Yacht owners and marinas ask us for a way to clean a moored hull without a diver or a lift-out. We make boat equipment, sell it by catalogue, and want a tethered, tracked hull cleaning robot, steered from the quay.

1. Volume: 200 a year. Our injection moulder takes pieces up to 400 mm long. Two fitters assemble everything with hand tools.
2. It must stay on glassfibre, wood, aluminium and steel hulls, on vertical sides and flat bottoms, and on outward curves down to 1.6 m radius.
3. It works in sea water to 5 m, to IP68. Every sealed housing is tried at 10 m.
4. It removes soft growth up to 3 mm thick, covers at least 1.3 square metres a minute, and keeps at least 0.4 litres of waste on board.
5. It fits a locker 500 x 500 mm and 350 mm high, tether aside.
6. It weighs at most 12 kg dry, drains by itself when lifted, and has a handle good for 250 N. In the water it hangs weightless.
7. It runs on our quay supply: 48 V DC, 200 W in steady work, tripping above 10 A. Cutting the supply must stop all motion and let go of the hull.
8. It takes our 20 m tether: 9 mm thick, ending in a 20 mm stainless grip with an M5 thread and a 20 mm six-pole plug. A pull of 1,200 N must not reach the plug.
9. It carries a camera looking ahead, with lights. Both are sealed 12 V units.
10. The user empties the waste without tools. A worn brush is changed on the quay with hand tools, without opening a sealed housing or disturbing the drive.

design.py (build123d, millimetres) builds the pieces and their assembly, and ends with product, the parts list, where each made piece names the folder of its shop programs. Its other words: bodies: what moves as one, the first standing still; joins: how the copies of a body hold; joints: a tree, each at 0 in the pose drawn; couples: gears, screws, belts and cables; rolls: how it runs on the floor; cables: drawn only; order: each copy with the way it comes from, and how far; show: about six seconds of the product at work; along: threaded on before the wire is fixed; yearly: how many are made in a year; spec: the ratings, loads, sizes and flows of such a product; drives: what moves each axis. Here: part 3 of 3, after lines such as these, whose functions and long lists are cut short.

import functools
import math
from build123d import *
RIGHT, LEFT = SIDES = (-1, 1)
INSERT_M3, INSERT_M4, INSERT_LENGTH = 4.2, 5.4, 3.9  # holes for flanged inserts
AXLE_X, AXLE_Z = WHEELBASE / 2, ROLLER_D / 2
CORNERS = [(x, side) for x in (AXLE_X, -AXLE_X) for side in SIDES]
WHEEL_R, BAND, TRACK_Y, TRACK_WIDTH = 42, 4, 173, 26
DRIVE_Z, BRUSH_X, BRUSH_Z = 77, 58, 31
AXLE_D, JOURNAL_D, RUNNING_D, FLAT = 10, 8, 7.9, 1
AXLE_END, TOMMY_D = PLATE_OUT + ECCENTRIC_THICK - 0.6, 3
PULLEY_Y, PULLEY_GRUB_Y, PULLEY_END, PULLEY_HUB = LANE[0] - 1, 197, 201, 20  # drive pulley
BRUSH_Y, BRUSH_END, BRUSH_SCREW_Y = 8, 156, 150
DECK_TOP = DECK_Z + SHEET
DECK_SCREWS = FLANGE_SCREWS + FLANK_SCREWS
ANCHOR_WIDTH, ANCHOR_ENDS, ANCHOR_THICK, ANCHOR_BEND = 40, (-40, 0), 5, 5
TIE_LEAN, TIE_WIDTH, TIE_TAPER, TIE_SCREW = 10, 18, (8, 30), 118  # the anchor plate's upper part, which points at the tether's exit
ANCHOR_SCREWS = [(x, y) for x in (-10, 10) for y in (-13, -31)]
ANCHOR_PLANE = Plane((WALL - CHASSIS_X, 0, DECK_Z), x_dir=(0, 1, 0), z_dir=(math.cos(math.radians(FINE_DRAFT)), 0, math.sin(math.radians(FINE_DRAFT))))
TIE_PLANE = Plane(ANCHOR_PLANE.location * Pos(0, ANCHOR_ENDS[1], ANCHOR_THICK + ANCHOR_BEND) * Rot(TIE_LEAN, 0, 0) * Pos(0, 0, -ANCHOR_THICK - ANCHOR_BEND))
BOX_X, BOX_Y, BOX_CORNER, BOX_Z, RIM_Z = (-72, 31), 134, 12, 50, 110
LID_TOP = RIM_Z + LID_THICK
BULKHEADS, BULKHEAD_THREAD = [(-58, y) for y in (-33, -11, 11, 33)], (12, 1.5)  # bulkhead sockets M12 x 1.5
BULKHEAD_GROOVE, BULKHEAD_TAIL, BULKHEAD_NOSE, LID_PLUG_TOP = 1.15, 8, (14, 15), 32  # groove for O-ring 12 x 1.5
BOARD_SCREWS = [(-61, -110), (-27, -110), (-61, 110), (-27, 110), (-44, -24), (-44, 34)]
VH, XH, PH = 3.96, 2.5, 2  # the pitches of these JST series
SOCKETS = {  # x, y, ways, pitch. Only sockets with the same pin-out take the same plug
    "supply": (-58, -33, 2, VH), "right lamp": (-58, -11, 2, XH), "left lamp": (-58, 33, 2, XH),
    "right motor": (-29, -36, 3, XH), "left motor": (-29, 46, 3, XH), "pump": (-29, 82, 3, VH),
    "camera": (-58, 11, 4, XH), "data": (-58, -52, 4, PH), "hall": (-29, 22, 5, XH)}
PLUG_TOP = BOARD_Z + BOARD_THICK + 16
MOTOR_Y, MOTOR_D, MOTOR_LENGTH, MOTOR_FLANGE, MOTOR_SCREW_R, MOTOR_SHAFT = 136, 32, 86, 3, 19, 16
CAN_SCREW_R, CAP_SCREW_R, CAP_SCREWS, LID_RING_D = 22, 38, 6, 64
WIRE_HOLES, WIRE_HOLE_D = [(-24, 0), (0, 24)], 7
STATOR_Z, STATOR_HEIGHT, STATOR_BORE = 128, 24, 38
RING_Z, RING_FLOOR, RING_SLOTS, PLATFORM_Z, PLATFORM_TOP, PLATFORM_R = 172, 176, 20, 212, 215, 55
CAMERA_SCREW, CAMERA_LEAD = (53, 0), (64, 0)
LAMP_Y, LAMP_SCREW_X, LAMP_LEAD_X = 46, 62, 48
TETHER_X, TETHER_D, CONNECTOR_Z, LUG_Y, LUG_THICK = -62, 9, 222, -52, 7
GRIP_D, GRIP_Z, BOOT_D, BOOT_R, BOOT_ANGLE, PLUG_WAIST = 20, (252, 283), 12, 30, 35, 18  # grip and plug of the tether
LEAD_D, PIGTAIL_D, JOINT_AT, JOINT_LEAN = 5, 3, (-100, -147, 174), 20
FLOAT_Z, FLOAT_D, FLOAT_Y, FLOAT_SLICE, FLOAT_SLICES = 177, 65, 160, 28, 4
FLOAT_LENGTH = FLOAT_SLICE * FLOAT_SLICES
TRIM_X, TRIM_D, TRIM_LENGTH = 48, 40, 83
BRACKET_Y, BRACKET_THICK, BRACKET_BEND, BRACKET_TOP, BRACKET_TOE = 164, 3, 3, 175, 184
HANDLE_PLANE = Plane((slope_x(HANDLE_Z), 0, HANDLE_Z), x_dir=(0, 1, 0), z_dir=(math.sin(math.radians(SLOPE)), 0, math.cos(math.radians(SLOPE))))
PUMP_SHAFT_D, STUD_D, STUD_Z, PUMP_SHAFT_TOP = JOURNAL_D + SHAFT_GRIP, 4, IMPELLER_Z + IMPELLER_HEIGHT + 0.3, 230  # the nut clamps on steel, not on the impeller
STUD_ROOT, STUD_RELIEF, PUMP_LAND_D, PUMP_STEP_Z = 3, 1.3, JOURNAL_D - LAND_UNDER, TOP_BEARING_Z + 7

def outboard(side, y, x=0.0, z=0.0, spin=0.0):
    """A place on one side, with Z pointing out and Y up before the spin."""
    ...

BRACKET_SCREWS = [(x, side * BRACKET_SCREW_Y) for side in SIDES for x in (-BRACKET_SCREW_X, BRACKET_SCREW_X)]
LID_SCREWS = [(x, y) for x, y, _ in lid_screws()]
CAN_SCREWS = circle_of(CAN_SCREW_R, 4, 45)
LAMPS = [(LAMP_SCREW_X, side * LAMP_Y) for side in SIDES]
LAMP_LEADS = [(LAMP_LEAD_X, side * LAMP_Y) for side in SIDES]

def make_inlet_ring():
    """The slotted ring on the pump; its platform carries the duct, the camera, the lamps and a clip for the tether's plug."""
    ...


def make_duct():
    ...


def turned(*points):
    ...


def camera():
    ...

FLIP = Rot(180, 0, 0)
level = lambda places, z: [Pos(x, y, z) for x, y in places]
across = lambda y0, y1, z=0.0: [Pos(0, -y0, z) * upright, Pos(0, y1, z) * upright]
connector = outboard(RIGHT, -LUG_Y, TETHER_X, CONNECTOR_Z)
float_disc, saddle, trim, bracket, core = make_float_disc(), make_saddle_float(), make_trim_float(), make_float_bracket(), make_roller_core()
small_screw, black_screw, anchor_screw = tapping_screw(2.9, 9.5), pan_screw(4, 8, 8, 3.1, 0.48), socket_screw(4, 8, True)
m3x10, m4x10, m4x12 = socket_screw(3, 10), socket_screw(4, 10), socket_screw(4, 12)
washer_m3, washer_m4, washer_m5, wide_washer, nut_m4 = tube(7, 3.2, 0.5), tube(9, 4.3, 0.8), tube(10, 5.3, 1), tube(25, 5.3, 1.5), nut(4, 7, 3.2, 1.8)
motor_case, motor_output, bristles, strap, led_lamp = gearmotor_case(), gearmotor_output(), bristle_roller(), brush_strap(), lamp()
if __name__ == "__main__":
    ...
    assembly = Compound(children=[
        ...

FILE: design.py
        Location((0, 0, STUD_Z + 0.8)) * nut_m4,  # Impeller nut-1
        Location() * make_inlet_ring(),  # Inlet ring-1
        *[place * m3x10 for place in level(CAN_SCREWS, RING_FLOOR)],  # Ring screw
        Location((0, 0, PLATFORM_TOP)) * make_duct(),  # Duct-1
        Location((0, 0, PLATFORM_TOP)) * camera(),  # Camera-1
        *[Location((0, side * LAMP_Y, PLATFORM_TOP)) * led_lamp for side in SIDES],  # Lamp
        *[place * FLIP * m4x10 for place in level([CAMERA_SCREW, *LAMPS], PLATFORM_Z)],  # Camera screw
        connector * turned((0, -22), (13, -22), (GRIP_D, -12), (GRIP_D, -LUG_THICK - 0.2), (PLUG_WAIST, -LUG_THICK - 0.2), (PLUG_WAIST, 0.2), (GRIP_D, 0.2), (GRIP_D, 47), (0, 47)),  # Tether plug-1
        connector * turned((GRIP_D, 35), (30, 35), (30, 52), (27, 60), (14, 63), (11, 68), (0, 68), (0, 47), (GRIP_D, 47)),  # Supply socket-1
        Location(JOINT_AT, (-JOINT_LEAN, 0, 0)) * turned((LEAD_D, -20), (13, -20), (16, -17), (16, -9), (13, -8), (13, -5), (16, -4), (16, 12), (10, 16), (8, 26), (LEAD_D, 26)),  # Cable joint-1

        *[place * saddle for place in across(FLOAT_Y - FLOAT_LENGTH, FLOAT_Y, DECK_TOP)],  # Saddle float
        *[outboard(side, FLOAT_Y - FLOAT_SLICE * (k + 1), 0, FLOAT_Z) * float_disc for side in SIDES for k in range(FLOAT_SLICES)],  # Float disc
        *[outboard(side, FLOAT_Y - TRIM_LENGTH, TRIM_X, DECK_TOP + TRIM_D / 2) * trim for side in SIDES],  # Trim float
        *[Location((0, 0, DECK_TOP), (0, 0, 90 - 90 * side)) * bracket for side in SIDES],  # Float bracket
        *[place * black_screw for place in level(BRACKET_SCREWS, DECK_TOP + BRACKET_THICK)],  # Bracket screw
    ])


# ---------------------------------------------------------------- product

def copies(name, *numbers):
    return [f"{name}-{n}" for n in numbers]


def run(name, first, count):
    return copies(name, *range(first, first + count))


def made(folder, material, finish, **more):
    return {"folder": folder, "material": material, "finish": finish, **more}


def stainless(name, finish="stainless steel"):
    return {"bought": name, "material": "stainless steel 316", "finish": finish}


def unit(name, grams, finish, material, **more):
    return {"bought": name, "grams": grams, "finish": finish, "material": material, **more}


def thread(d, pitch, start, end, male=False):
    return {"male": male, "d": d, "pitch": pitch, "from": list(start), "to": list(end)}


def tapped(d, pitch, places, z, depth):
    return [thread(d, pitch, (x, y, z), (x, y, z + depth)) for x, y in places]


def put(names, way=None, travel=30, **more):
    step = {"put": [names] if isinstance(names, str) else names, **more}
    return {**step, "from": list(way), "travel": travel} if way else step


def group(name, *steps):
    return {"group": name, "steps": list(steps)}


def cable(d, *points, finish="black rubber"):
    return {"d": d, "finish": finish, "through": [["frame", list(point), list(way)] for point, way in points]}


ABOVE, BELOW, AHEAD, ASTERN = (0, 0, 1), (0, 0, -1), (1, 0, 0), (-1, 0, 0)
TO_LEFT, TO_RIGHT = (0, 1, 0), (0, -1, 0)
HANDS = [(1, "right", RIGHT), (2, "left", LEFT)]
WHEELS = [(k, f"{'front' if x > 0 else 'rear'} {'left' if side == LEFT else 'right'} wheel", x, side) for k, (x, side) in enumerate(CORNERS, 1)]
BLUE, PALE, IVORY, BLACK = "#0a96ff clear plastic", "#9ad8ff plastic", "#e4e0e6 plastic", "#17151d plastic"
ACETAL, ALUMINIUM, STAINLESS = "acetal (POM)", "aluminium 6061-T6", "stainless steel 316"
GEARMOTOR = "DC motor 32 mm, 48 V 20 W 4000 rpm, with flanged 80:1 gearhead"
PUMP_MOTOR = "frameless brushless motor 68 x 24 with Hall sensors, 48 V 130 W"

pieces = {
    "Dome": made("dome", "PC", BLUE),
    "Handle": made("handle", "PA12", PALE),
    "Grille": made("grille", "PA12", "#55b8f8 plastic"),
    "Deck": made("deck", "PC", "clear"),
    "Chassis": made("chassis", "ASA", BLACK),
    "Anchor plate": made("anchor_plate", STAINLESS, "stainless steel", threads=tapped(4, 0.7, ANCHOR_SCREWS, 0, ANCHOR_THICK)),
    "Base plate": made("base_plate", "ASA", BLACK),
    "Suction skirt": made("suction_skirt", "rubber EPDM", "black rubber"),
    "Intake flap": made("intake_flap", "rubber EPDM", "black rubber"),
    "Relief flap": made("relief_flap", "rubber EPDM", "black rubber"),
    "Drain flap": made("drain_flap", "rubber EPDM", "black rubber"),
    "Track": made("track", "rubber EPDM", "black rubber"),
    "Wheel": made("wheel", ACETAL, "white plastic"),
    "Wheel disc": made("wheel_disc", ACETAL, IVORY),
    "Brush pulley": made("brush_pulley", "PA12", BLACK),
    "Eccentric": made("eccentric", STAINLESS, "stainless steel"),
    "Roller tube": made("roller_tube", "PVC", "light grey plastic"),
    "Roller core": made("roller_core", "foam", "#8d949c plastic"),
    "Roller adapter": made("roller_adapter", "PVC", "white plastic"),
    "Sponge sleeve": made("sponge_sleeve", "foam", "white plastic"),  # open-cell PVA sponge
    "Finned brush": made("finned_brush", "rubber EPDM", "black rubber"),
    "Side plate": made("side_plate", "PC", "#b9b0e0 clear plastic"),
    "Spacer": made("spacer", ACETAL, "white plastic"),

    "Axle": made("axle", STAINLESS, "stainless steel", threads=tapped(5, 0.8, [(0, 0)], AXLE_END, -12) + tapped(5, 0.8, [(0, 0)], -AXLE_END, 12)),
    "Axle collar": made("axle_collar", STAINLESS, "stainless steel"),
    "Brush shaft": made("brush_shaft", STAINLESS, "stainless steel"),
    "Brush block": made("brush_block", ACETAL, BLACK),
    "Brush hanger": made("brush_hanger", ACETAL, BLACK),
    "Motor box": made("motor_box", "ASA", BLACK),
    "Box lid": made("box_lid", ALUMINIUM, "#17151d anodised"),
    "Control board": made("control_board", "FR4", "green plastic"),
    "Drive cap": made("drive_cap", ALUMINIUM, "#17151d anodised"),
    "Drive shaft": made("drive_shaft", STAINLESS, "stainless steel"),
    "Pump can": made("pump_can", ALUMINIUM, "#17151d anodised"),
    "Pump cap": made("pump_cap", ALUMINIUM, "aluminium"),
    "Pump shaft": made("pump_shaft", STAINLESS, "stainless steel", threads=[thread(STUD_D, 0.7, (0, 0, PUMP_SHAFT_TOP), (0, 0, STUD_Z + STUD_RELIEF), True)]),
    "Impeller": made("impeller", "PA12", "#3a3d44 plastic"),
    "Inlet ring": made("inlet_ring", "PA12", "white plastic"),
    "Duct": made("duct", "acrylic", "clear"),
    "Float disc": made("float_disc", "foam", "#8d949c plastic"),
    "Saddle float": made("saddle_float", "foam", "#7b838c plastic"),
    "Trim float": made("trim_float", "foam", "#c3c8cd plastic"),
    "Float bracket": made("float_bracket", "acrylic", "clear"),

    "Gearmotor": unit(GEARMOTOR, 390, "steel", "steel C45"),
    "Gearmotor output": unit(GEARMOTOR, 8, "steel", "steel C45"),
    "Pump stator": unit(PUMP_MOTOR, 340, "copper", "copper"),
    "Pump rotor": unit(PUMP_MOTOR, 130, "steel", "steel C45"),
    "Camera": unit("IP68 camera 12 V 1.5 W", 45, "aluminium", ALUMINIUM, threads=tapped(4, 0.7, [CAMERA_SCREW], 0, 9)),
    "Lamp": unit("IP68 LED lamp 12 V 2 W", 35, "aluminium", ALUMINIUM, threads=tapped(4, 0.7, [(LAMP_SCREW_X, 0)], 0, 9)),
    "Tether plug": unit("IP68 in-line plug, 6 poles, 48 V 10 A, moulded onto the tether", 30, BLACK, "PA6-GF30"),
    "Tether grip": unit("potted stainless termination for 9 mm aramid-core tether, 1200 N, with bend relief", 50, BLACK, STAINLESS,
                        threads=[thread(5, 0.8, *[TIE_PLANE.from_local_coords((0, TIE_SCREW, ANCHOR_THICK + z)) for z in (0, 5)])]),
    "Supply socket": unit("IP68 in-line socket, 6 poles, 48 V 10 A, moulded onto its lead", 30, "light grey plastic", "PA6-GF30"),
    "Lid socket": unit("IP68 bulkhead socket M12 x 1.5, 6 poles, 48 V 10 A, with pigtail", 8, BLACK, "PA6-GF30", threads=[thread(*BULKHEAD_THREAD, (0, 0, -BULKHEAD_TAIL), (0, 0, 0), True)]),
    "Lid plug": unit("IP68 plug, 6 poles, 48 V 10 A, moulded onto its lead", 6, BLACK, "PA6-GF30"),
    "Socket O-ring": {"bought": "ORING 12x1.5", "material": "rubber NBR"},
    "Drive belt": unit("timing belt HTD 475-5M-12, aramid cord", 20, "black rubber", "rubber CR"),
    "Brush belt": unit("timing belt HTD 350-5M-12, aramid cord", 15, "black rubber", "rubber CR"),
    "Drive pulley": unit("timing pulley HTD 18-5M, A4, D bore 8, with hub", 68, "dark grey steel", STAINLESS,
                         threads=[thread(4, 0.7, (0, PULLEY_HUB / 2, PULLEY_GRUB_Y), (0, JOURNAL_D / 2 - FLAT, PULLEY_GRUB_Y))]),
    "Bearing spring": unit("wave spring for bearing 608, 2.5 free, 30 N at 1", 0.3, "steel", "spring steel"),
    "Base screw": unit("knurled thumb screw DIN 653 M4x10, A4", 6, "stainless steel", STAINLESS, threads=[thread(4, 0.7, (0, 0, -10), (0, 0, 0), True)]),
    "Lead bush": unit("rubber cable sleeve 5 x 7 x 13 with flange", 0.4, "black rubber", "rubber EPDM"),
    "Cable joint": unit("IP68 in-line cable joint, 6 poles, 48 V 10 A", 9, BLACK, "PA6-GF30"),
    "Tether grommet": unit("rubber grommet, bore 20, for a 24 mm hole", 2, "black rubber", "rubber EPDM"),
    "Power connector": unit("JST VH header and plug, 2 ways, 10 A", 2, "white plastic", "PA6"),
    "Phase connector": unit("JST VH header and plug, 3 ways, 10 A", 3, "white plastic", "PA6"),
    "Lamp connector": unit("JST XH header and plug, 2 ways, 3 A", 1, "white plastic", "PA6"),
    "Motor connector": unit("JST XH header and plug, 3 ways, 3 A", 1, "white plastic", "PA6"),
    "Signal connector": unit("JST XH header and plug, 4 ways, 3 A", 1, "white plastic", "PA6"),
    "Hall connector": unit("JST XH header and plug, 5 ways, 3 A", 1, "white plastic", "PA6"),
    "Data connector": unit("JST PH header and plug, 4 ways, 2 A", 1, "white plastic", "PA6"),
    "Bristle roller": unit("nylon bristle roller 70 x 148, bore 10, medium", 110, "#2f6fd0 plastic", "PA6",
                           threads=[thread(4, 0.7, (0, 11, BRUSH_SCREW_Y - BRUSH_Y), (0, AXLE_D / 2, BRUSH_SCREW_Y - BRUSH_Y))]),
    "Strip brush": unit("nylon block brush 24 x 14 x 5, two rows of bristles 20 long, hole 4.5", 4, "#2f6fd0 plastic", "PA6"),
    "Brush strap": unit("nylon cable tie 4.8 x 370, black", 2, BLACK, "PA6"),
    "Waste bag": unit("nylon mesh filter bag 210 x 96, 0.5 mm mesh", 25, "white plastic", "PA6"),
    "Roller bush": unit("flanged polymer bush 10 x 12 x 9", 1, "dark grey plastic", ACETAL),
    "Drive seal": unit("twin-lip shaft seal 10 x 19 x 7, NBR, stainless spring", 3, "black rubber", "rubber NBR"),
    "Pump seal": unit("twin-lip shaft seal 8 x 19 x 7, NBR, stainless spring", 3, "black rubber", "rubber NBR"),
    "Lid seal": unit("endless O-ring cord 2.5 mm, 725 long, EPDM", 4, "black rubber", "rubber EPDM"),
    "Drive O-ring": {"bought": "ORING 42x2", "material": "rubber NBR"},
    "Pump O-ring": {"bought": "ORING 65x2", "material": "rubber NBR"},
    "Wheel bearing outer ring": stainless("BEARING 608", "#a0305a plastic"), "Wheel bearing inner ring": stainless("BEARING 608"),
    "Pump bearing outer ring": {"bought": "BEARING 608"}, "Pump bearing inner ring": {"bought": "BEARING 608"},
    "Drive bearing outer ring": {"bought": "BEARING 6900"}, "Drive bearing inner ring": {"bought": "BEARING 6900"},
    "Dome washer": {"bought": "NYLON M4", "finish": BLACK}, "Grille washer": {"bought": "NYLON M3"},
    "Dome screw": stainless("ISO7045 M4x8", "blackened steel"), "Bracket screw": stainless("ISO7045 M4x8", "blackened steel"),
    "Handle insert": stainless("INSERT M5x8"), "Base insert": stainless("INSERT M4x8"),
    "Deck insert": unit("flanged knurled insert for plastics M4, 4 long, A4", 0.6, "stainless steel", STAINLESS, threads=tapped(4, 0.7, [(0, 0)], 1, -1 - INSERT_LENGTH)),
    "Block insert": unit("flanged knurled insert for plastics M3, 4 long, A4", 0.4, "stainless steel", STAINLESS, threads=tapped(3, 0.5, [(0, 0)], 1, -1 - INSERT_LENGTH)),
    "Handle washer": unit("mudguard washer 5.3 x 25 x 1.5, A4", 5.5, "stainless steel", STAINLESS),
}
# Machine screws and set screws that have no locknut go in with thread locker of a kind that plastics bear; the base's thumb screws go in dry.
# Wet stainless screws in or on aluminium are bedded in jointing compound, which keeps the sea out of the couple.
for standard, names in {
    "TAPPING 4.2x16": ["Deck screw", "Hanger screw", "Strip screw", "Lid screw", "Drive cap screw"], "TAPPING 4.2x13": ["Foot screw"],
    "TAPPING 4.2x50": ["Disc screw"], "TAPPING 4.8x50": ["Plate screw"], "TAPPING 2.9x9.5": ["Board screw", "Grille screw"],
    "ISO4762 M3x10": ["Gearmotor screw", "Pump cap screw", "Ring screw"], "ISO4762 M4x10": ["Camera screw"], "ISO4762 M4x12": ["Can screw"],
    "ISO7380 M3x8": ["Block screw"], "ISO7380 M4x8": ["Anchor screw"], "ISO7380 M4x12": ["Flap screw", "Drain screw"], "ISO7380 M5x10": ["Grip screw"], "ISO7380 M5x12": ["Axle screw", "Handle screw"],
    "ISO4026 M4x5": ["Brush set screw", "Drive set screw", "Pulley set screw"], "ISO7089 M4": ["Flap washer", "Drain washer", "Anchor washer", "Impeller washer"], "ISO7089 M5": ["Axle washer", "Plate washer"],
    "ISO10511 M4": ["Flap nut", "Drain nut", "Impeller nut"], "DIN6799 6": ["Pump clip"],
}.items():
    pieces.update({name: stainless(standard) for name in names})


def outer_sleeve(k):
    return f"Finned brush-{k}" if k <= 2 else f"Sponge sleeve-{k + 2}"


def sleeve_straps(k):
    return copies("Brush strap", k, k + 2) if k <= 2 else []


bodies = {"frame": [], "impeller": ["Pump shaft-1", "Pump rotor-1", *run("Pump clip", 1, 2), *run("Pump bearing inner ring", 1, 2), "Impeller-1", "Impeller washer-1", "Impeller nut-1"]}
joints = [{"name": "impeller", "type": "hinge", "on": "frame", "moves": "impeller", "at": [0, 0, STATOR_Z], "axis": [0, 0, 1]}]
couples = []
joins = [["Pump stator-1", "Pump can-1", "glue"], ["Pump rotor-1", "Pump shaft-1", "glue"], ["Pump seal-1", "Pump cap-1", "press"],
         ["Relief flap-1", "Waste bag-1", "sew"], ["Tether plug-1", "Inlet ring-1", "snap"],
         ["Duct-1", "Inlet ring-1", "glue"], ["Suction skirt-1", "Base plate-1", "glue"], ["Tether grommet-1", "Dome-1", "snap"],
         ["Supply socket-1", "Tether plug-1", "press"], *[[f"Lid plug-{n}", f"Lid socket-{n}", "press"] for n in range(1, 5)]]  # plugs are pushed on and locked by their screw rings
INSERTS = {"Deck-1": run("Deck insert", 1, 8), "Chassis-1": run("Base insert", 1, 4), "Handle-1": run("Handle insert", 1, 2),
           "Side plate-1": run("Block insert", 1, 2), "Side plate-2": run("Block insert", 3, 2)}
joins += [[name, host, "press"] for host, names in INSERTS.items() for name in names]  # pressed in hot, so that the plastic flows into their knurls
CONNECTORS = ["Power connector-1", "Phase connector-1", *run("Lamp connector", 1, 2), *run("Motor connector", 1, 2), "Signal connector-1", "Hall connector-1", "Data connector-1"]
joins += [[name, "Control board-1", "solder"] for name in CONNECTORS]  # the headers are soldered, and their plugs latch into them
for n, hand, side in HANDS:
    bodies[f"{hand} drive"] = [f"{name}-{n}" for name in ("Gearmotor output", "Drive shaft", "Drive set screw", "Drive bearing inner ring", "Drive pulley", "Pulley set screw")]
    bodies[f"{hand} brush"] = [f"Brush shaft-{n}", f"Bristle roller-{n}", f"Brush set screw-{n}", f"Brush pulley-{n}"]
    for name, x, z in ((f"{hand} drive", 0, DRIVE_Z), (f"{hand} brush", BRUSH_X, BRUSH_Z)):
        joints.append({"name": name, "type": "hinge", "on": "frame", "moves": name, "at": [x, side * TRACK_Y, z], "axis": [0, 1, 0]})
    # 50 rpm at the drive turn the wheels at 20.5 rpm and the brush at 75: the robot goes 93 mm/s, and the bristles wipe the hull toward the intake at 150 mm/s
    couples += [{"follows": f"rear {hand} wheel", "drive": f"{hand} drive", "between": [f"Wheel-{n + 2}", f"Drive pulley-{n}"], "belt": f"Drive belt-{n}"},
                *[{"follows": f"front {hand} wheel", "drive": f"rear {hand} wheel", "between": copies(rim, n, n + 2), "belt": f"Track-{n}"} for rim in ("Wheel", "Wheel disc")],
                {"follows": f"{hand} brush", "drive": f"front {hand} wheel", "between": [f"Brush pulley-{n}", f"Wheel-{n}"], "belt": f"Brush belt-{n}"}]
    discs = run("Float disc", FLOAT_SLICES * (n - 1) + 1, FLOAT_SLICES)
    joins += [[f"Drive bearing inner ring-{n}", f"Drive shaft-{n}", "press"], [f"Drive seal-{n}", f"Drive cap-{n}", "press"],
              [f"Pump bearing inner ring-{n}", "Pump shaft-1", "press"], [f"Lead bush-{n}", "Box lid-1", "press"],
              [f"Pump clip-{n}", "Pump shaft-1", "snap"], *[[name, f"Side plate-{n}", "press"] for name in copies("Eccentric", n, n + 2)],
              [f"Saddle float-{n}", "Deck-1", "glue"], [f"Trim float-{n}", f"Saddle float-{n}", "glue"], *[[a, b, "glue"] for a, b in zip(discs, discs[1:])],
              [discs[0], f"Saddle float-{n}", "glue"]]
for k, name, x, side in WHEELS:
    bodies[name] = [*[f"{piece}-{k}" for piece in ("Wheel", "Wheel disc", "Wheel bearing outer ring", "Roller tube", "Roller core", "Roller bush", "Sponge sleeve")],
                    *copies("Roller adapter", k, k + 4), *run("Disc screw", 4 * k - 3, 4), outer_sleeve(k), *sleeve_straps(k)]
    joints.append({"name": name, "type": "hinge", "on": "frame", "moves": name, "at": [x, side * TRACK_Y, AXLE_Z], "axis": [0, 1, 0]})
    joins += [*[[adapter_copy, f"Roller tube-{k}", "glue"] for adapter_copy in copies("Roller adapter", k, k + 4)],
              [f"Roller bush-{k}", f"Roller adapter-{k + 4}", "press"], [f"Wheel bearing outer ring-{k}", f"Wheel disc-{k}", "press"],
              *[[soft, f"Roller tube-{k}", "press"] for soft in (f"Roller core-{k}", f"Sponge sleeve-{k}", outer_sleeve(k))],  # the core is squeezed in, the sponges stretched on, the finned brushes strapped on
              *[[tie, outer_sleeve(k), "press"] for tie in sleeve_straps(k)]]


def rings(bearing, n):
    return [f"{bearing} outer ring-{n}", f"{bearing} inner ring-{n}"]


def drive_steps(n, hand, side):
    out, into = (0, side, 0), (0, -side, 0)
    return [
        group(f"{hand} drive shaft", put(f"Drive shaft-{n}"), put(rings("Drive bearing", n), out, 45)),
        group(f"{hand} drive cap", put(f"Drive cap-{n}"), put(f"Drive O-ring-{n}", into, 25)),
        group(f"{hand} drive unit", put([f"Gearmotor-{n}", f"Gearmotor output-{n}"]), put(f"@{hand} drive shaft", out), put(f"Drive set screw-{n}", ABOVE),
              put(f"@{hand} drive cap", out, 100), put(run("Gearmotor screw", 4 * n - 3, 4), into, 95), put(f"Drive seal-{n}", out, 40))]


def roller_steps(k, name, x, side):
    out, into = (0, side, 0), (0, -side, 0)
    return group(f"{name} roller", put(f"Roller tube-{k}"), put(f"Roller core-{k}", out, 140), put(f"Roller adapter-{k + 4}", into), put(f"Roller bush-{k}", into), put(f"Sponge sleeve-{k}", out, 160),
                 put(f"@strapped brush {k}" if k <= 2 else outer_sleeve(k), out, 85), put(f"Roller adapter-{k}", out), put(f"Wheel-{k}", out))


def side_steps(n, hand, side):
    out, into, wheels = (0, side, 0), (0, -side, 0), (n, n + 2)
    steps = [put([f"Drive belt-{n}", f"Brush belt-{n}"], out, 45), put(f"Track-{n}", out, 45)]  # the track is stretched over the wheels
    for k in wheels:
        steps += [group(f"disc {k}", put(f"Wheel disc-{k}"), put(rings("Wheel bearing", k), into, 15)), put(f"@disc {k}", out), put(run("Disc screw", 4 * k - 3, 4), out, 60)]
    return steps + [
        put(copies("Axle collar", *wheels), out), put(run("Spacer", 3 * n - 2, 3), out, 50),
        group(f"{hand} side plate", put(f"Side plate-{n}"), put(run("Block insert", 2 * n - 1, 2), into, 10), put(copies("Eccentric", *wheels), out)), put(f"@{hand} side plate", out),
        put(copies("Axle washer", *wheels) + run("Plate washer", 3 * n - 2, 3), out), put(copies("Axle screw", *wheels) + run("Plate screw", 3 * n - 2, 3), out, 60),
        put(f"Brush block-{n}", out), put(run("Block screw", 2 * n - 1, 2), out)]


HANDLE_INSIDE, ANCHOR_OUTSIDE, TIE_OUTSIDE = tuple(-HANDLE_PLANE.z_dir), tuple(-ANCHOR_PLANE.z_dir), tuple(-TIE_PLANE.z_dir)
order = [
    # The pump, on the motor box's lid. Both bearings are pressed on by their inner rings, and the seal goes in last
    group("pump rotor", put("Pump shaft-1"), put("Pump rotor-1", BELOW, 40), put(run("Pump clip", 1, 2), ASTERN, 15), put(rings("Pump bearing", 1), BELOW, 15),
          put(rings("Pump bearing", 2), ABOVE, 80)),
    group("pump cap", put("Pump cap-1"), put("Pump O-ring-2", BELOW, 10)),
    group("pump", put("Pump can-1"), put("Pump stator-1", ABOVE, 40), put("@pump rotor", ABOVE, 55), put("Bearing spring-1", ABOVE, 70), put("@pump cap", ABOVE, 85),
          put(run("Pump cap screw", 1, CAP_SCREWS), ABOVE), put("Pump seal-1", ABOVE, 70)),
    # The pigtails get their board plugs once they are through the lid
    group("lid", put("Box lid-1"), put(run("Socket O-ring", 1, 4), ABOVE), put(run("Lid socket", 1, 4), ABOVE), put("Pump O-ring-1", ABOVE), put("@pump", ABOVE), put(run("Can screw", 1, 4), BELOW),
          put(run("Lead bush", 1, 2), BELOW)),
    # Drive units and board
    *[step for hand in HANDS for step in drive_steps(*hand)],
    group("board", put("Control board-1"), put(CONNECTORS, ABOVE)),
    group("motor box", put("Motor box-1"), put("@board", ABOVE, 60), put(run("Board screw", 1, len(BOARD_SCREWS)), ABOVE, 60)),
    # Chassis, motor box, drives through the flanks, lid, brushes and deck
    put("Chassis-1"), put(run("Base insert", 1, 4), BELOW, 15), put("Brush hanger-1", BELOW, 70), put(run("Hanger screw", 1, 2), ABOVE, 60),
    *[step for n, hand, side in HANDS for step in (put(f"Drain flap-{n}", (0, side, 0)), put(run("Drain washer", 2 * n - 1, 2), (0, side, 0)),
                                                   put(run("Drain screw", 2 * n - 1, 2), (0, side, 0)), put(run("Drain nut", 2 * n - 1, 2), (0, -side, 0), 12))],
    put("@motor box", ABOVE, 110), put(run("Foot screw", 1, 4), BELOW, 40),
    *[step for n, hand, side in HANDS for step in (put(f"@{hand} drive unit", (0, side, 0), 130), put(run("Drive cap screw", 4 * n - 3, 4), (0, side, 0)),
                                                   put(f"Drive pulley-{n}", (0, side, 0), 45), put(f"Pulley set screw-{n}", ABOVE))],
    # The lid's seven leads are long enough to be plugged into the board with the lid held 100 above the box
    put("Lid seal-1", ABOVE, 45), put("@lid", ABOVE, 45), put(run("Lid screw", 1, len(LID_SCREWS)), ABOVE),
    *[step for n, hand, side in HANDS for step in (
        put(f"Bristle roller-{n}", BELOW, 70), put(f"Brush pulley-{n}", (0, side, 0), 50), put(f"Brush shaft-{n}", (0, side, 0), 220), put(f"Brush set screw-{n}", BELOW))],
    put("Strip brush-1", BELOW), put("Strip screw-1", BELOW),
    group("deck", put("Deck-1"), put(run("Deck insert", 1, 8), BELOW, 10)), put("@deck", ABOVE, 115), put(run("Deck screw", 1, len(DECK_SCREWS)), ABOVE),
    put("Anchor plate-1", ABOVE, 60), put(run("Anchor washer", 1, 4), ANCHOR_OUTSIDE, 45), put(run("Anchor screw", 1, 4), ANCHOR_OUTSIDE, 55),
    # Floats
    put(run("Saddle float", 1, 2), ABOVE), put(run("Trim float", 1, 2), AHEAD),
    *[step for n, hand, side in HANDS for step in (
        group(f"{hand} float", put(f"Float bracket-{n}"), *[put(name, (0, -side, 0), 115) for name in run("Float disc", FLOAT_SLICES * (n - 1) + 1, FLOAT_SLICES)]),
        put(f"@{hand} float", ABOVE, 70))],
    put(run("Bracket screw", 1, 4), ABOVE),
    # Rollers, belts, tracks and side plates. Chassis and rollers lie in one cradle; the eccentrics are pressed into the plates on the bench, and slide over the axles' chamfered ends
    # The finned brushes' ties are closed loosely, and pulled tight once the sleeve is on its roller
    *[group(f"strapped brush {k}", put(outer_sleeve(k)), put(f"Brush strap-{k}", (0, -side, 0)), put(f"Brush strap-{k + 2}", (0, side, 0))) for k, _, _, side in WHEELS[:2]],
    *[roller_steps(*wheel_place) for wheel_place in WHEELS],
    *[step for a, way in ((1, AHEAD), (2, ASTERN)) for step in (
        group(f"axle {a}", put(f"Axle-{a}"), *[put(f"@{name} roller", (0, side, 0), 215) for _, name, _, side in WHEELS[2 * a - 2:2 * a]]), put(f"@axle {a}", way, 90))],
    *[step for hand in HANDS for step in side_steps(*hand)],
    # Inlet ring with camera and lamps, whose leads plug into the lid from outside; tether, impeller, duct
    put(run("Lid plug", 1, 4), ABOVE),
    group("inlet ring", put("Inlet ring-1"), put(["Camera-1", *run("Lamp", 1, 2)], ABOVE), put(run("Camera screw", 1, 3), BELOW)),
    put("@inlet ring", ABOVE, 60), put(run("Ring screw", 1, 4), ABOVE, 60),
    # The tether's plug and grip pass through the dome's grommet, so the dome is slipped onto the tether first, and comes off it with the plug pulled and one screw out
    put("Tether grip-1", tuple(TIE_PLANE.z_dir), 10), put("Grip screw-1", TIE_OUTSIDE), put("Tether plug-1", ABOVE), put("Supply socket-1", TO_RIGHT), put("Cable joint-1", ABOVE),
    put("Impeller-1", ABOVE, 40), put("Impeller washer-1", ABOVE), put("Impeller nut-1", ABOVE), put("Duct-1", ABOVE),
    # Dome and base
    group("handle", put("Handle-1"), put(run("Handle insert", 1, 2), HANDLE_INSIDE, 15)),
    group("dome", put("Dome-1"), put("@handle", tuple(HANDLE_PLANE.z_dir)), put(run("Handle washer", 1, 2), HANDLE_INSIDE), put(run("Handle screw", 1, 2), HANDLE_INSIDE),
          put("Grille-1", ABOVE), put(run("Grille washer", 1, 3), BELOW), put(run("Grille screw", 1, 3), BELOW), put("Tether grommet-1", ABOVE)),
    put("@dome", ABOVE, 170), put(run("Dome washer", 1, 4), ABOVE), put(run("Dome screw", 1, 4), ABOVE),
    group("base", put("Base plate-1"), put("Suction skirt-1", BELOW), put("Intake flap-1", ABOVE), put(run("Flap screw", 1, 3), BELOW),
          put(run("Flap washer", 1, 3), ABOVE), put(run("Flap nut", 1, 3), ABOVE), put("Waste bag-1", ABOVE), put("Relief flap-1", ABOVE)),
    put("@base", BELOW, 50), put(run("Base screw", 1, 4), BELOW),
]


BOOT_SIN, BOOT_COS = math.sin(math.radians(BOOT_ANGLE)), math.cos(math.radians(BOOT_ANGLE))
BOOT_TIP = ((TETHER_X, BOOT_R * (1 - BOOT_COS), GRIP_Z[1] + BOOT_R * BOOT_SIN), (0, -BOOT_SIN, -BOOT_COS))


def socket_top(name):
    return ((*SOCKETS[name][:2], PLUG_TOP), BELOW)


def in_joint(along):
    up = (0, math.sin(math.radians(JOINT_LEAN)), math.cos(math.radians(JOINT_LEAN)))
    return ([c + along * u for c, u in zip(JOINT_AT, up)], [-u for u in up])


def into_lid(k):
    return ((*BULKHEADS[k], LID_TOP + LID_PLUG_TOP), BELOW)


def pigtail(k, name, way, reach, aside):
    """From a lid socket to the board, in a hairpin of slack that runs out by reach and comes back beside itself."""
    (x, y), back = BULKHEADS[k], [-v for v in way]
    at = lambda along, over, z: (x + along * way[0] + over * aside[0], y + along * way[1] + over * aside[1], z)
    return cable(PIGTAIL_D, ((x, y, LID_TOP - BULKHEAD_TAIL), BELOW), (at(9, 0, 98), way), (at(reach, 0, 98), way), (at(reach + 9, 9, 95), aside), (at(reach, 18, 92), back),
                 (at(12, 5, 90), [b - 0.5 * a for b, a in zip(back, aside)]), socket_top(name))


# Rails: 48 V from the isolated supply on the quay, which gives 10 A and trips above that, through tether, plug, supply lead and lid socket to J1 and fuse F1 (T5 A).
# 12 V, 0.6 A from step-down converter U1; 5 V, 0.05 A from regulator U2.
# Pump motor, 2.9 A (5.5 A peak): three half bridges, U5 to U7 with Q1 to Q6; phase lead to J5, Hall lead to J6.
# Track gearmotors, 0.5 A (1.5 A peak) each: two half bridges each, U8 to U11 with Q7 to Q14; leads to the outer ways of J3 and J4. They have no brakes or encoders.
# Camera, 12 V: lead and lid socket to J7; its video pair goes on to J2. Lamps, 12 V: switched by Q15; leads and lid sockets to J8 and J9.
# Commands from the hand controller: RS-485 pair in the tether and supply lead, to J2 and transceiver U4.
cables = [
    cable(TETHER_D, ((84, 625, 4.5), (0.3, -1, 0)), ((128, 440, 4.5), (0, -1, 0)), ((75, 350, 4.5), (-1, -0.5, 0)), ((2, 314, 70), (-0.2, -0.1, 1)), ((-10, 300, 250), (0, -0.08, 1)),
          ((-17, 262, 377), (-0.12, -0.75, 0.65)), ((-35, 157, 387), (-0.17, -1, -0.22)), ((-56, 38, 331), (-0.13, -0.76, -0.64)), BOOT_TIP,
          ((TETHER_X, 0, GRIP_Z[1]), BELOW), ((TETHER_X, 0, GRIP_Z[0]), BELOW), ((TETHER_X, LUG_Y + 22, CONNECTOR_Z), TO_RIGHT)),
    # The supply lead is two lengths that meet in the cable joint; it is drawn as one that runs through
    cable(LEAD_D, ((TETHER_X, LUG_Y - 68, CONNECTOR_Z), TO_RIGHT), ((-80, -138, 219), (-1, 0, -0.3)), in_joint(26), in_joint(-20), ((-98, -136, 131), TO_LEFT),
          ((-95, -70, 141), (0.1, 1, 0.6)), ((-78, -40, 166), (1, 0.6, 0.1)), into_lid(0)),
    pigtail(0, "supply", TO_RIGHT, 60, AHEAD), pigtail(1, "right lamp", AHEAD, 55, TO_RIGHT), pigtail(2, "camera", AHEAD, 55, TO_RIGHT), pigtail(3, "left lamp", TO_LEFT, 60, AHEAD),
    cable(2, ((*BULKHEADS[0], LID_TOP - BULKHEAD_TAIL), BELOW), ((-63, -44, 102), TO_RIGHT), ((-63, -108, 102), TO_RIGHT), ((-63, -116, 94), BELOW), ((-63, -108, 87), TO_LEFT),
          ((-60, -62, 88), TO_LEFT), socket_top("data")),
    cable(LEAD_D, ((*LAMP_LEADS[0], PLATFORM_TOP - 5), BELOW), ((28, -43, 190), ASTERN), ((-55, -43, 196), (-1, -0.2, 0)), ((-112, -110, 186), (-0.1, -1, -0.1)),
          ((-114, -152, 180), (0, -1, -0.15)), ((-114, -175, 156), BELOW), ((-114, -150, 131), TO_LEFT), ((-110, -50, 140), (0.2, 1, 0.4)), ((-78, -19, 167), (1, 0.6, 0.1)), into_lid(1)),
    cable(LEAD_D, ((*LAMP_LEADS[1], PLATFORM_TOP - 5), BELOW), ((22, 44, 182), ASTERN), ((-30, 43, 176), (-1, -0.1, -0.2)), into_lid(3)),
    cable(LEAD_D, ((*CAMERA_LEAD, PLATFORM_TOP - 5), BELOW), ((50, 24, 174), (-0.6, 0.8, 0)), ((0, 44, 172), ASTERN), ((-38, 26, 170), (-0.7, -0.7, 0)), into_lid(2)),
    cable(4.5, ((*WIRE_HOLES[0], STATOR_Z), BELOW), ((*WIRE_HOLES[0], RIM_Z - 1), BELOW), ((-32, 14, 94), (-0.3, 1, 0)), ((-53, 60, 86), TO_LEFT), ((-56, 105, 88), TO_LEFT),
          ((-42, 121, 92), AHEAD), ((-29, 105, 95), TO_RIGHT), socket_top("pump")),
    cable(3, ((*WIRE_HOLES[1], STATOR_Z), BELOW), ((*WIRE_HOLES[1], RIM_Z - 1), BELOW), ((-10, 32, 100), (-1, 0.8, 0)), ((-26, 56, 102), TO_LEFT), ((-26, 72, 102), TO_LEFT), ((-35, 81, 100), ASTERN),
          ((-44, 72, 98), TO_RIGHT), ((-32, 34, 91), (0.3, -1, -0.1)), socket_top("hall")),
    *[cable(1.6, ((4, side * (MOTOR_Y - MOTOR_LENGTH), DRIVE_Z + dz), (0, -side, 0)), ((-8, side * 40 + dy, DRIVE_Z + 9 + dz), (-1, 0, 0.6)),
            ((SOCKETS[f"{hand} motor"][0], SOCKETS[f"{hand} motor"][1] + dy, PLUG_TOP), BELOW), finish=finish)
      for _, hand, side in HANDS for dy, dz, finish in ((-XH, 3, "red plastic"), (XH, -3, "black plastic"))],
]

product = {
    "name": "Tracked hull cleaning robot",
    "yearly": 200,
    "pieces": pieces,
    "bodies": bodies,
    "joins": joins,
    "joints": joints,
    "couples": couples,
    "drives": [*[{"joint": f"{hand} drive", "by": [f"Gearmotor-{n}", f"Gearmotor output-{n}"], "rated": 1.5, "peak": 4, "speed": 300} for n, hand, _ in HANDS],
               {"joint": "impeller", "by": ["Pump stator-1", "Pump rotor-1"], "rated": 0.42, "peak": 0.8, "speed": 16800}],
    # The tracks carry it, 272 mm to a turn of the wheels; the sponges run a quarter faster and wipe the hull
    "rolls": {"along": [1, 0, 0], "wheels": [[name, f"Sponge sleeve-{k}"] for k, name, _, _ in WHEELS], "driven_by": WHEELS[2][1]},
    "cables": cables,
    "order": order,
    "show": [{"move": {"impeller": 1440}, "seconds": 1, "steady": True}, {"light": True, "seconds": 0.5},
             {"move": {"right drive": 880, "left drive": 880, "impeller": 5760}, "seconds": 3, "steady": True},
             {"move": {"right drive": 440, "left drive": 440, "impeller": 7920}, "seconds": 1.5, "steady": True}],
    "spec": {"size": [425, 425, None], "grams": 9600, "volts": 48, "watts": 200, "ip": 68,
             "loads": [{"on": "Tether grip-1", "newtons": 1200, "way": list(ABOVE)}, {"on": "Handle-1", "newtons": 250, "way": list(HANDLE_PLANE.z_dir)}]},
}
